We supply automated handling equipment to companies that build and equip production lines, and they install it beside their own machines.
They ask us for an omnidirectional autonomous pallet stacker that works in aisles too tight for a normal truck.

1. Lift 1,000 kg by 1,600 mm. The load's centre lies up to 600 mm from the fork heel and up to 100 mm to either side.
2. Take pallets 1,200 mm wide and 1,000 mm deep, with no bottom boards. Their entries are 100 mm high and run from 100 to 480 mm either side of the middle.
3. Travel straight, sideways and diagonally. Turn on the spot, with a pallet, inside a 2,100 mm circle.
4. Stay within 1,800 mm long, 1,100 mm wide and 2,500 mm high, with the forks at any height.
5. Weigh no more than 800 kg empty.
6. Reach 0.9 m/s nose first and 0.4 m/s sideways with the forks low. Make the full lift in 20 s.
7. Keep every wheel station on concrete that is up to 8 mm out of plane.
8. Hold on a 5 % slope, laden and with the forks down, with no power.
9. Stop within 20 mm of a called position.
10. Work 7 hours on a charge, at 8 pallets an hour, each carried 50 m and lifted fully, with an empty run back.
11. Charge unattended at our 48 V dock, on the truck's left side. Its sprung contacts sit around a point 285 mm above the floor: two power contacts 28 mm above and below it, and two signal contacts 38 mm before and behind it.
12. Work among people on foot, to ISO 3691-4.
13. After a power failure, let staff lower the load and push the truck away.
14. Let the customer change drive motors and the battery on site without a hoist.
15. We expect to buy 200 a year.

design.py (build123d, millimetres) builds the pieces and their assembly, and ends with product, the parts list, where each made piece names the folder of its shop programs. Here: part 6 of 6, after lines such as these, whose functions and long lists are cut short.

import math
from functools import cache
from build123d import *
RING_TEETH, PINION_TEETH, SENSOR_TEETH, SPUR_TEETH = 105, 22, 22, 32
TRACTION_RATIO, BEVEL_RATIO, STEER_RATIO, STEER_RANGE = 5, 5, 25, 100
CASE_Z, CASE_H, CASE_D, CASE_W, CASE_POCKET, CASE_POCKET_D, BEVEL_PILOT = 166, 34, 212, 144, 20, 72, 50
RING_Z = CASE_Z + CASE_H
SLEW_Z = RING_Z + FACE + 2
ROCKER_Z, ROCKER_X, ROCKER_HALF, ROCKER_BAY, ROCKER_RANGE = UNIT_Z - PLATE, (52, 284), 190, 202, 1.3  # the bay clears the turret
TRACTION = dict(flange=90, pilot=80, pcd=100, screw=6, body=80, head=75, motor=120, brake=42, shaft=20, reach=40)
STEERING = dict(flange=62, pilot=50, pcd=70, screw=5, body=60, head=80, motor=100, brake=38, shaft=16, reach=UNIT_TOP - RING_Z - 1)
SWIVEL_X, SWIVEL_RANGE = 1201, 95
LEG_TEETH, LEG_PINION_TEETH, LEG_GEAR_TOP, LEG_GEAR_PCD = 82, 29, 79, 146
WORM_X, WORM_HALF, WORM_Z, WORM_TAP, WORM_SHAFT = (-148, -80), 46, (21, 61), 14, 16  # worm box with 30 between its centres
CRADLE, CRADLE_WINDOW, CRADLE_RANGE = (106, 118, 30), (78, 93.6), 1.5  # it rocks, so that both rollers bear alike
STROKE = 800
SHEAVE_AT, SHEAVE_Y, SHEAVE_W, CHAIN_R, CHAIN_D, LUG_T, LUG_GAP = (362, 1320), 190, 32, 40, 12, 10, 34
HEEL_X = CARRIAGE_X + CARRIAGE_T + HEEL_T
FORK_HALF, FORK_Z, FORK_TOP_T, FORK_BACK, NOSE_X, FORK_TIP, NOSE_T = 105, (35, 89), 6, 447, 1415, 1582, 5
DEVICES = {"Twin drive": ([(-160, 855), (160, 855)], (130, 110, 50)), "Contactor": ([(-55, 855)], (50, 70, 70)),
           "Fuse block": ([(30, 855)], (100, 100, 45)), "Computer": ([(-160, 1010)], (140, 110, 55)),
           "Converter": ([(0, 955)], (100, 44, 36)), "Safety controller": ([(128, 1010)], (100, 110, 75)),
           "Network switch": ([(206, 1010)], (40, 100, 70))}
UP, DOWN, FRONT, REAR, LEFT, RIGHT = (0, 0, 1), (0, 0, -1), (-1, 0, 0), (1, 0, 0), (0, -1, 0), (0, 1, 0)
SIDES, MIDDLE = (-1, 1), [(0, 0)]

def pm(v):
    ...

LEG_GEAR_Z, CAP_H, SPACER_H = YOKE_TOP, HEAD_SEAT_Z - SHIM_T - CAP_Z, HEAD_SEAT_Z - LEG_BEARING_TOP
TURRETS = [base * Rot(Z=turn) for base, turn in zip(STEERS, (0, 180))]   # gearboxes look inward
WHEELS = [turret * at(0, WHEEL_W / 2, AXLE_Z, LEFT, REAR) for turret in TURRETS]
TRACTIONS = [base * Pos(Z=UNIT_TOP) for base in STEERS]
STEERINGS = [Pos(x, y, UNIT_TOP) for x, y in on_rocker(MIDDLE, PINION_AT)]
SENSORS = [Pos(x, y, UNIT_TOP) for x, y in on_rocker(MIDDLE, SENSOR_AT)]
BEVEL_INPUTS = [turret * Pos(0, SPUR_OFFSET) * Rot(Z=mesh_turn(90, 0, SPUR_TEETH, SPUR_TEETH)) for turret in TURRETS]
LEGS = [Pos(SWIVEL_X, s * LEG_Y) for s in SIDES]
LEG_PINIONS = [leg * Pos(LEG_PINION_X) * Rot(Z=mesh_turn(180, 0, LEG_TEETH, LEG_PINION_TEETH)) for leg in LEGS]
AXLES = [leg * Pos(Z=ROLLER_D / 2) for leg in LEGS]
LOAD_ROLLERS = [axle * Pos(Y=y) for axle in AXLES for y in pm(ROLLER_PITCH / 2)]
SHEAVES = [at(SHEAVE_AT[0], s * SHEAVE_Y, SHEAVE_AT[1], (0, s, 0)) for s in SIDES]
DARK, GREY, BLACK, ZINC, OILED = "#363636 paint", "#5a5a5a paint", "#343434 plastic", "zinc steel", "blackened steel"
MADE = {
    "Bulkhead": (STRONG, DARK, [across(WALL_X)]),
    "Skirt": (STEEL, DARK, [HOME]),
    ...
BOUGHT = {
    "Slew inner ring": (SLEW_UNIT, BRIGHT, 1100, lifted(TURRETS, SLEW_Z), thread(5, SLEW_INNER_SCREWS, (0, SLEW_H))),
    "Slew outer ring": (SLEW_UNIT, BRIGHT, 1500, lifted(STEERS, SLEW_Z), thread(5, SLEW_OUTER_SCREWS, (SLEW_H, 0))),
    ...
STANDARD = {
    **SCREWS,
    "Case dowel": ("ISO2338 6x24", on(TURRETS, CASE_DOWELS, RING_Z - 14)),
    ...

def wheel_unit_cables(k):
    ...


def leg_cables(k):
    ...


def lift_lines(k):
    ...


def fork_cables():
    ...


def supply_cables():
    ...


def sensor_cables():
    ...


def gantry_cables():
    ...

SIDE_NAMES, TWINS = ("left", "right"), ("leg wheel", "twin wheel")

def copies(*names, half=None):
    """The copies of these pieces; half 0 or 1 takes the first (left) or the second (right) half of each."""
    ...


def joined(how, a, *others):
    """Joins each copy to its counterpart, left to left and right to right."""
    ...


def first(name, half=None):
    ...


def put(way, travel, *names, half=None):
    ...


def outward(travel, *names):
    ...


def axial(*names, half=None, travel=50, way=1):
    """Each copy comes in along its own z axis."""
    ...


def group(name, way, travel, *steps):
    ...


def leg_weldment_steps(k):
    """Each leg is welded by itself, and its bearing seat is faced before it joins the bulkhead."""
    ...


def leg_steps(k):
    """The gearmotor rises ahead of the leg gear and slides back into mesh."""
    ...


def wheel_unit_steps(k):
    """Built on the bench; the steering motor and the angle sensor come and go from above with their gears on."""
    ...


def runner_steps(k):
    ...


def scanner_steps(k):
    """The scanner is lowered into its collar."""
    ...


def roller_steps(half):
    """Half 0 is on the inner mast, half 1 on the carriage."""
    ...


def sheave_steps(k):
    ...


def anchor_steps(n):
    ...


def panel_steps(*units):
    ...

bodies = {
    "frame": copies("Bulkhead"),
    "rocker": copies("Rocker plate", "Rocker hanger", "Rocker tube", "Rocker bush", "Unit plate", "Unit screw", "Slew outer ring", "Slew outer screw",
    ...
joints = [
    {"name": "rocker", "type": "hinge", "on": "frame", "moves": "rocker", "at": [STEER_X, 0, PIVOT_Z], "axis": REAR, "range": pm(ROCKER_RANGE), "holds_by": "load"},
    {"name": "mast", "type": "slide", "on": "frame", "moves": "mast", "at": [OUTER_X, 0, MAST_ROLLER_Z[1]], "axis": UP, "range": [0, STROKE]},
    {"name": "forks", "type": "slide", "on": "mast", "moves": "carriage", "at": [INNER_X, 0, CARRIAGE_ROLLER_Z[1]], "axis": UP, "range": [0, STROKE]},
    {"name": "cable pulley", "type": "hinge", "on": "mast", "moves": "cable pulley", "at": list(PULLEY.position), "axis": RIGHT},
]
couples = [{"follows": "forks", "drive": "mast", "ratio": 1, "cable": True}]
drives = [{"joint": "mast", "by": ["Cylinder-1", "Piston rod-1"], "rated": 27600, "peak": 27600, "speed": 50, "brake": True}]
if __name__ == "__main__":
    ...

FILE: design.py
    for k, side in enumerate(SIDE_NAMES):
        # body, what carries it, a place on its axis, the axis, range, its pieces
        for name, parent, place, axis, swing, pieces in (
            ("steering", "rocker", TURRETS[k] * Pos(Z=SLEW_Z), UP, STEER_RANGE, ("Ring gear", "Gear case", "Slew inner ring", "Slew inner screw", "Input bearing outer", "Bore circlip", "Bevel box",
                                                                                 "Bevel box screw", "Case screw", "Case dowel", "Limit flag")),
            ("wheel", f"{side} steering", WHEELS[k], RIGHT, None, ("Wheel hub", "Rim", "Tyre", "Wheel screw")),
            ("bevel shaft", f"{side} steering", BEVEL_INPUTS[k] * Pos(Z=CASE_Z), UP, None, ("Bevel input", "Output gear", "End washer", "End screw")),
            ("input shaft", f"{side} steering", TURRETS[k] * Pos(Z=RING_Z), UP, None, ("Input gear", "Input bearing inner", "Shaft circlip", "Traction output")),
            ("traction rotor", "rocker", TRACTIONS[k] * Pos(Z=TRACTION["head"]), UP, None, ("Traction rotor",)),
            ("steering pinion", "rocker", STEERINGS[k], UP, None, ("Steering output", "Steering pinion", "Pinion screw")),
            ("steering rotor", "rocker", STEERINGS[k] * Pos(Z=STEERING["head"]), UP, None, ("Steering rotor",)),
            ("sensor gear", "rocker", SENSORS[k], UP, None, ("Sensor shaft", "Sensor gear", "Sensor gear screw")),
            ("swivel", "frame", LEGS[k] * Pos(Z=LEG_GEAR_Z), UP, SWIVEL_RANGE, ("Leg gear", "Leg gear screw", "Yoke", "Swivel bearing outer", "Ring shim", "Cradle pin", "Pin screw")),
            ("cradle", f"{side} swivel", AXLES[k], REAR, CRADLE_RANGE, ("Cradle", "Cradle bush", "Leg axle", "Roller core", "Axle washer", "Axle screw")),
            ("leg pinion", "frame", LEG_PINIONS[k] * Pos(Z=WORM_Z[1]), UP, None, ("Worm output", "Leg pinion", "Leg pinion screw")),
            ("sheave", "mast", SHEAVES[k], RIGHT, None, ("Sheave", "Sheave bearing outer")),
        ):
            bodies[f"{side} {name}"] = copies(*pieces, half=k)
            joints.append({"name": f"{side} {name}", "type": "hinge", "on": parent, "moves": f"{side} {name}", "at": list(place.position), "axis": axis,
                           **({"range": pm(swing)} if swing else {}), **({"holds_by": "load"} if name == "cradle" else {})})
        for n, name in enumerate(TWINS, 2 * k):
            bodies[f"{side} {name}"] = [f"Load roller-{n + 1}"]
            joints.append({"name": f"{side} {name}", "type": "hinge", "on": f"{side} cradle", "moves": f"{side} {name}", "at": list(LOAD_ROLLERS[n].position), "axis": RIGHT})
        # With the motor held, steering turns the wheel by a fifth of its angle
        for follows, drive, ratio, between, how in (
            ("bevel shaft", "wheel", SIDES[k] * BEVEL_RATIO, ("Bevel input", "Wheel hub"), {"unit": True}),
            ("input shaft", "bevel shaft", -1, ("Input gear", "Output gear"), {}),
            ("traction rotor", "input shaft", TRACTION_RATIO, ("Traction rotor", "Traction output"), {"unit": True}),
            ("steering pinion", "steering", -RING_TEETH / PINION_TEETH, ("Steering pinion", "Ring gear"), {}),
            ("steering rotor", "steering pinion", STEER_RATIO, ("Steering rotor", "Steering output"), {"unit": True}),
            ("sensor gear", "steering", -RING_TEETH / SENSOR_TEETH, ("Sensor gear", "Ring gear"), {}),
            ("leg pinion", "swivel", -LEG_TEETH / LEG_PINION_TEETH, ("Leg pinion", "Leg gear"), {}),
        ):
            couples.append({"follows": f"{side} {follows}", "drive": f"{side} {drive}", "ratio": ratio, "between": copies(*between, half=k), **how})
        # Rated: 2.39 N m x 25 x 0.9; 1.27 N m x 119 x 0.86; 0.48 N m x 80 x 0.55 x 2.83 x 0.96. The drives' current limits set the peaks.
        # Each traction brake gives 45 N m at its wheel, 6.8 % of slope with the rated load, and 9 N m about the steering axis, where the steering brake holds 179.
        #   If both fall in on the move, they and the gears' friction give 1250 N: 0.076 g laden and 0.19 g empty. At full lift a leg lifts at 0.12 g sideways,
        #   at 0.085 g with the load 100 aside, and at 0.245 g nose first and empty.
        # A leg's twin rollers bear 1200 kg, and share alike: 535 with the rated load centred, 690 with it 100 aside, 1030 if the brakes then fall sideways at full lift.
        #   They swivel under 690 kg with 31 N m at a friction of 0.4.
        drives += [
            {"joint": f"{side} wheel", "by": copies("Traction stator", "Traction rotor", half=k), "rated": 54, "peak": 120, "speed": 720, "brake": True, "with": f"{side} steering"},
            {"joint": f"{side} steering", "by": copies("Steering stator", "Steering rotor", half=k), "rated": 130, "peak": 300, "speed": 150, "brake": True},
            {"joint": f"{side} swivel", "by": copies("Worm gearmotor", "Worm output", half=k), "rated": 57, "peak": 110, "speed": 80},
        ]

    joins = [
        # MAG welds: chassis, rocker, inner mast, carriage, gantry. Fillets, but bevelled and welded through at leg bars, head plates and fork walls; beads not drawn
        *joined("weld", "Bulkhead", "Skirt", "Keel", "Leg bar", "Mast foot", "Outer channel", "Left panel", "Right panel"),
        *joined("weld", "Skirt", "Keel", "Cover ledge", "Top guard", "Low guard", "Left panel", "Right panel", copies("Leg bar")[::2]),
        *joined("weld", "Sill", "Skirt", "Keel", "Low guard"),
        *joined("weld", "Leg bar", "Mast foot", "Leg top", "Rest pad", "Head plate"),
        *joined("weld", "Head plate", "Leg band"),
        *joined("weld", "Fork guide", copies("Leg bar")[::2]),
        *joined("weld", "Outer channel", "Mast foot", "Clip block"),
        *joined("weld", "Keel", "Pivot plate"),
        *joined("weld", "Low guard", "Guard collar", "Guard nut"),
        *joined("weld", "Rocker hanger", "Rocker plate", "Rocker tube"),
        *joined("weld", copies("Left channel", "Right channel"), "Mast tie", "Crosshead", copies("Roller stub", half=0)),
        *joined("weld", "Crosshead", "Sheave lug", "Cable keeper"),
        *joined("weld", "Carriage plate", "Heel plate", "Carriage cheek", "Chain lug", "Wire arm", "Fork wall", "Inner wall"),
        *joined("weld", "Heel plate", "Fork wall", "Inner wall", "Fork top"),
        *joined("weld", "Carriage cheek", copies("Roller stub", half=1)),
        *joined("weld", "Fork top", "Fork wall", "Inner wall", "Fork nose", "Tip plate", copies("Heel doubler")[::2]),
        *joined("weld", "Heel doubler", "Carriage plate", "Heel plate"),
        *joined("weld", "Fork wall", copies("Heel doubler")[::2], "Heel cheek"),
        *joined("weld", "Inner wall", copies("Heel doubler")[1::2], "Wall strip"),
        *joined("weld", "Tip guard", ["Fork nose-1"]),
        *joined("weld", "Post", "Post lug", "Arch", "Trough floor"),
        *joined("weld", "Arch", "Front plate", "Rear plate"),
        *joined("weld", "Front plate", "Trough floor", "Beacon shelf"),
        *joined("press", "Rocker tube", "Rocker bush"),
        *joined("press", "Ring gear", "Input bearing outer", "Limit flag"),
        *joined("press", "Gear case", "Case dowel"),
        *joined("press", "Input gear", "Input bearing inner"),
        *joined("snap", "Ring gear", "Bore circlip"),
        *joined("snap", "Input gear", "Shaft circlip"),
        *joined("press", "Cradle", "Cradle bush"),
        *joined("press", "Valve block", "Lowering knob"),
        *joined("linked", "Cable spring", "Spring post", "Cable grip"),
        *joined("glue", "Rim", "Tyre"),  # cast on over a bonding agent
        *joined("press", "Roller stub", "Roller inner", "Thrust pad"),
        *joined("press", "Sheave", "Sheave bearing outer"),
        *joined("press", "Electrical plate", "Clinch nut"),
        *joined("press", "Sill", "Sill nut"),
        *joined("press", "Bulkhead", "Hose bush"),
        *joined("press", "Lidar bush", "Arch", "Lidar base"),
        *joined("press", "Cheek bush", ["Carriage cheek-1"]),
        *joined("press", ["Front plate-1", "Front plate-1", "Beacon shelf-1"], "Gantry bush"),
        *joined("press", "Lamp bracket", "Lamp bush"),
        *joined("press", copies("Lamp pad", "Beacon shelf"), "Lamp bush"),
        *joined("press", "Arch", copies("Lamp bush")[:2]),
        *joined("clamp", "Cylinder clip", "Cylinder"),
        *joined("glue", "Cover", "Cover cup"),
        *joined("glue", "Console", "Console cup"),
    ]

    order = [
        # Screws on what turns or shakes are set with medium thread locker; bushes, gears and chains are greased as they go in.
        # the chassis is welded and coated
        *first("Bulkhead"), *put(FRONT, 60, "Keel"), *put(UP, 150, "Pivot plate"), *leg_weldment_steps(0), *leg_weldment_steps(1),
        *put(REAR, 160, "Outer channel"), *outward(40, "Clip block"), *outward(40, "Fork guide"), *put(FRONT, 450, "Skirt"), *put(FRONT, 200, "Sill"),
        *put(UP, 40, "Cover ledge"), *outward(40, "Low guard"), *put(UP, 40, "Guard collar"), *put(UP, 40, "Guard nut"), *outward(40, "Top guard"),
        *put(LEFT, 60, "Left panel"), *put(RIGHT, 60, "Right panel"), *axial("Sill nut", travel=20), {"put": copies("Gland")[:1], "from": FRONT, "travel": 20},
        # wheel units on their rocker
        *group("rocker with wheel units", UP, 1600, first("Rocker plate"), put(DOWN, 40, "Rocker hanger"), put(FRONT, 260, "Rocker tube"), axial("Rocker bush", way=-1),
               wheel_unit_steps(0), wheel_unit_steps(1), axial("Unit screw")),
        *put(DOWN, 160, "Rocker shim"), *put(FRONT, 320, "Rocker pin"), *put(FRONT, 70, "Pin keeper"), *axial("Keeper screw", "Hatch pillar", travel=70),
        *put(FRONT, 30, "Hatch"), *axial("Hatch screw"),
        *put(FRONT, 40, "Bumper"), *axial("Bumper screw", travel=18), *leg_steps(0), *leg_steps(1),
        # what is screwed from behind the bulkhead
        *put(REAR, 60, "Mast switch"), {"put": copies("Switch nut")[4:], "from": FRONT, "travel": 45},
        *axial("Hose bush"), {"put": copies("Gland")[1:], "from": FRONT, "travel": 50}, *put(REAR, 60, "Wire encoder"), *axial("Wire encoder screw"),
        *put(FRONT, 60, "Cover post"), *put(FRONT, 60, "Console rest"), *axial("Post screw"),
        *group("power pack", FRONT, 300, first(("Valve block", "Lowering knob")), axial("Pressure sensor", "Pump motor", "Oil tank", "Flange screw")), *axial("Pack screw"),
        # lift
        *[step for k, side in enumerate(SIDE_NAMES) for step in group(f"{side} cylinder", UP, 1400, first(("Cylinder", "Piston rod"), k), put(UP, 220, "Cylinder clip", half=k))],
        *axial("Clip screw", "Port adaptor"),
        *group("mast with forks", UP, 1500, first("Left channel"), put(RIGHT, 40, "Mast tie"), put(RIGHT, 40, "Right channel"), put(UP, 40, "Crosshead"), put(DOWN, 40, "Sheave lug", "Cable keeper"),
               axial("Roller stub", half=0), roller_steps(0), sheave_steps(0), sheave_steps(1), axial("Cable pulley", "Pulley screw"),
               group("fork carriage", DOWN, 500, first("Heel plate"), put(FRONT, 40, "Carriage plate"), put(FRONT, 40, "Carriage cheek"), put(FRONT, 40, "Chain lug", "Wire arm"),
                     put(DOWN, 80, "Fork wall", "Inner wall"), put(DOWN, 80, "Heel doubler"), axial("Wall strip", way=-1), put(UP, 40, "Fork top"), put(DOWN, 80, "Tip plate"),
                     put(DOWN, 80, "Fork nose"), outward(40, "Heel cheek"), put(REAR, 60, "Tip guard"),
                     axial("Roller stub", half=1), roller_steps(1), put(DOWN, 80, "Tip sensor"), axial("Conduit", "Slot cover", "Conduit screw"),
                     axial("Tip screw", "Wire end", "Cheek bush", "Pallet switch", "Pallet switch nut", "Junction box", "Junction screw", "Clamp pillar", "Cable clamp", "Clamp screw", travel=70),
                     anchor_steps(2), anchor_steps(3))),
        *axial("Rod screw", travel=70), *put(REAR, 150, "Anchor block"), *axial("Anchor screw"), *anchor_steps(0), *anchor_steps(1),
        *axial("Spring post"), *put(REAR, 120, "Cable grip"), {"put": copies("Cable spring"), "in_place": "opened"},
        # supply and control
        *group("battery drawer", FRONT, 330, first("Battery tray"), put(FRONT, 30, "Fan"), axial("Fan screw"), runner_steps(0), runner_steps(1), axial("Slide screw"), put(UP, 120, "Battery")),
        *axial("Tray screw", "Battery screw", travel=320),
        *group("wired plate", FRONT, 300, first("Electrical plate"), axial("Clinch nut"), *[put(FRONT, 30, name) for name in DEVICES], axial("Device screw", "Board pillar", "Relay board", "Board screw")),
        *axial("Plate screw", "Pump drive", "Pump drive screw"),
        # sides
        *scanner_steps(0), *scanner_steps(1), *axial("Hood screw"),
        *group("charging plate", LEFT, 40, first("Charge block"), axial("Power strip", "Signal strip", "Strip screw", "Strip stud", "Stud pillar", "Power lug", "Signal lug", "Stud washer", "Stud nut")),
        *axial("Charge screw"),
        *put(RIGHT, 40, "Sounder"), *axial("Sounder screw"),
        *put(LEFT, 20, "Plug plate"), *axial("Plug plate screw"), *put(RIGHT, 70, "Battery socket"), *axial("Socket screw", "Battery plug"),
        # gantry
        *group("gantry", FRONT, 320, first("Trough floor"), outward(30, "Post"), put(FRONT, 80, "Post lug"), put(UP, 250, "Arch"), put(FRONT, 30, "Front plate"),
               put(REAR, 30, "Rear plate"), put(FRONT, 90, "Beacon shelf"),
               [{"put": copies("Gantry bush")[:2], "path": [[12, 0, 0], [0, 0, 65], [120, 0, 0]]}, {"put": ["Gantry bush-3"], "from": DOWN, "travel": 60}],
               put(UP, 20, "Beacon", "Beacon lens"), axial("Beacon screw", travel=100),
               axial("Lamp pad", "Lamp bracket", "Bracket screw", "Lamp bush"), panel_steps(("Lamp", "Lamp lens")), axial("Lamp screw", "Antenna", "Antenna screw", travel=14),
               put(FRONT, 90, "Reader", "Reader light"), axial("Reader screw"),
               group("lidar head", UP, 60, first("Lidar plate"), put(UP, 20, "Lidar", "Lidar window", "Lidar cap", "Lidar light"), axial("Lidar screw"), put(DOWN, 50, "Level spring"),
                     put(DOWN, 50, "Lidar base"), axial("Level screw"), put(FRONT, 20, "Camera bracket"), axial("Camera bracket screw"),
                     put(FRONT, 60, "Camera", "Camera window", "Camera light"), axial("Camera screw")),
               axial("Base screw", travel=20), [{"put": ["Lidar bush-1"], "path": [[0, 0, -60], [120, 0, 0]]}]),
        *axial("Gantry screw"),
        # console and cover
        *put(FRONT, 60, "Console angle"), *axial("Angle screw"),
        *group("console with controls", FRONT, 320, first("Console"), axial("Console cup", "Screen plate"),
               panel_steps(("Screen", "Screen glass"), ("Stop switch", "Stop mushroom"), ("Flush switch", "Flush cap"), ("Reset switch", "Reset cap"),
                           ("Selector switch", "Selector knob"), ("Key switch", "Switch key"), ("Service socket", "Socket cap")), axial("Screen screw", travel=15), axial("Panel nut")),
        *axial("Cup washer", half=1), *axial("Console screw"),
        {"group": "cover with cups", "steps": first("Cover") + axial("Cover cup")}, {"put": ["@cover with cups"], "path": [[0, 0, 9], [-350, 0, 0]]},
        *axial("Cup washer", half=0), *axial("Cover screw"),
    ]

    product = {
        "name": "Omnidirectional autonomous pallet stacker",
        "yearly": 200,
        "pieces": {
            **{name: {"folder": "screw_cup" if name.endswith(" cup") else name.lower().replace(" ", "_"), "material": material, "finish": finish}
               for name, (material, finish, _) in MADE.items()},
            **{name: {"bought": what, "finish": finish, "grams": grams, **({"threads": threads[0]} if threads else {}), **({"material": "mild steel S235"} if name == "Guard nut" else {})}
               for name, (what, finish, grams, _, *threads) in BOUGHT.items()},
            **{name: {"bought": spec, "finish": "brass" if name in ("Strip stud", "Stud nut") else ZINC} for name, (spec, _) in STANDARD.items()},
        },
        "bodies": bodies,
        "joins": joins,
        "joints": joints,
        "stops": [{"joint": "rocker", "at": s * ROCKER_RANGE, "between": ["Rocker plate-1", keel]} for s, keel in ((1, "Keel-1"), (-1, "Keel-2"))]
                 + [{"joint": f"{side} cradle", "at": angle, "between": copies("Cradle", "Yoke", half=k)} for k, side in enumerate(SIDE_NAMES) for angle in pm(CRADLE_RANGE)]
                 + [{"joint": "forks", "at": 0, "between": ["Carriage plate-1", "Rest pad-1"]}],
        "couples": couples,
        "drives": drives,
        "rolls": {"along": REAR, "wheels": [[f"{side} wheel", f"Tyre-{k + 1}"] for k, side in enumerate(SIDE_NAMES)]
                                           + [[f"{side} {name}", *bodies[f"{side} {name}"]] for side in SIDE_NAMES for name in TWINS]},
        "tools": [{"on": "Fork top-1", "at": [HEEL_X + 600, 0, FORK_Z[1] + FORK_TOP_T], "payload_kg": 1000}],
        "carries": [{"on": copies("Fork top"), "newtons": 9810}],
        # 48 V, 125 A in 25 mm2: battery -> pull plug -> main fuse -> contactor -> branch fuses -> two twin drives (60 A each), two leg drives (10 A each), pump drive (80 A).
        #   Driving at peak torque while steering draws 113 A. The pump (45 A at 110 bar) runs only at rest or at creep speed, 102 A in all. No pole is tied to the frame.
        #   The charging strips go to the battery's own charge terminals, which stay dead until the two short strips signal a dock to its protection board, key on or off.
        #   The pull plug's socket also has the battery's minus, so a charger plugs in there.
        # 24 V, 10 A: converter (own fuse ahead of the contactor, turned on by the key) -> computer, safety controller, network switch, relay board and fan;
        #   their cables carry it on to the sensors. The board gives the twin drives and the pump drive 24 V for their logic, so they stay awake through a stop.
        # Twin drives: traction and steering motors (orange), their encoders (green) and brakes, and the limit switches; CAN (violet), safe stop and torque off (yellow) come in.
        #   Each brake has its own output, clamped at 33 V, which lifts it only while its motor holds torque. What a full battery can't take in a stop goes into their resistors.
        # Leg drives: worm gearmotor and its encoder; one cable brings 48 V, and a violet one 24 V, CAN and safe torque off from the twin drive of that side.
        # Pump drive: pump motor at any speed, and the proportional lowering valve (133 mm/s at the forks at most); CAN comes from the left twin drive, torque off from the safety controller.
        # Safety controller, each on two channels: both stop buttons, reset, both scanners, the bumper, the drives' safe speed, both angle sensors, the wire encoder and the mast switches.
        #   Speed and both steering angles pick the scanners' field, and with the forks' height the limits. It passes angles and height on to drives and computer.
        #   Up to 310 of lift: nose first 1 m/s and 1.7 m/s2; sideways or diagonal 0.5 m/s, and forks first 0.3 m/s, at 0.7 m/s2.
        #   Higher, or if wire encoder and mast switches disagree: 0.2 m/s and 0.4 m/s2 every way. The fields allow for the brakes alone: 0.9 m nose first, 0.3 m sideways.
        #   Every stop cuts pump and lowering valve at once, and the drives run down a watched ramp at those rates (safe stop 1). After a scanner trip they then hold the truck.
        #   After a stop button or the bumper, its two delayed outputs drop the board's two force-guided relays 0.8 s later, at rest, or at once if a ramp strays.
        #   Their contacts in series feed the brake outputs and the contactor's coil, so every drive is cut and all four brakes fall in. It resets only when both relays and the
        #   contactor's mirror contact report open, and closes the contactor 0.5 s after the board has begun to precharge the drives. The board also feeds lamps and beacon.
        # With no power, and the cover off (two screws): the red knob on the lowering valve lets the load down while it is held, and a lever frees each traction brake
        #   for pushing. A latched lever's switch, in the brake's cable, bars the drives.
        # Computer: pressure sensor (refuses more than 1100 kg; with the height it shows slack chains), fork sensors, the other buttons, sounder, antennas;
        #   through the switch safety controller, lidar, camera, reader, screen and socket.
        "cables": [line for k in (0, 1) for line in wheel_unit_cables(k) + leg_cables(k) + lift_lines(k)] + fork_cables() + supply_cables() + sensor_cables() + gantry_cables(),
        "order": order,
        "show": [
            {"move": {"roll": 500}, "seconds": 1.2},
            {"move": {"mast": STROKE, **{f"{side} sheave": -math.degrees(STROKE / CHAIN_R) for side in SIDE_NAMES}}, "seconds": 2},
            {"move": {f"{side} {joint}": 90 for side in SIDE_NAMES for joint in ("steering", "swivel")}, "seconds": 0.8},
            {"move": {f"{side} {joint}": 0 for side in SIDE_NAMES for joint in ("steering", "swivel")}, "seconds": 0.8},
            {"move": {"mast": 0, **{f"{side} sheave": 0 for side in SIDE_NAMES}}, "seconds": 1.6},
            {"move": {"roll": 0}, "seconds": 1},
        ],
        "spec": {"size": [1600, 962, 2125], "grams": 700000, "volts": 48, "run_hours": 7},
    }
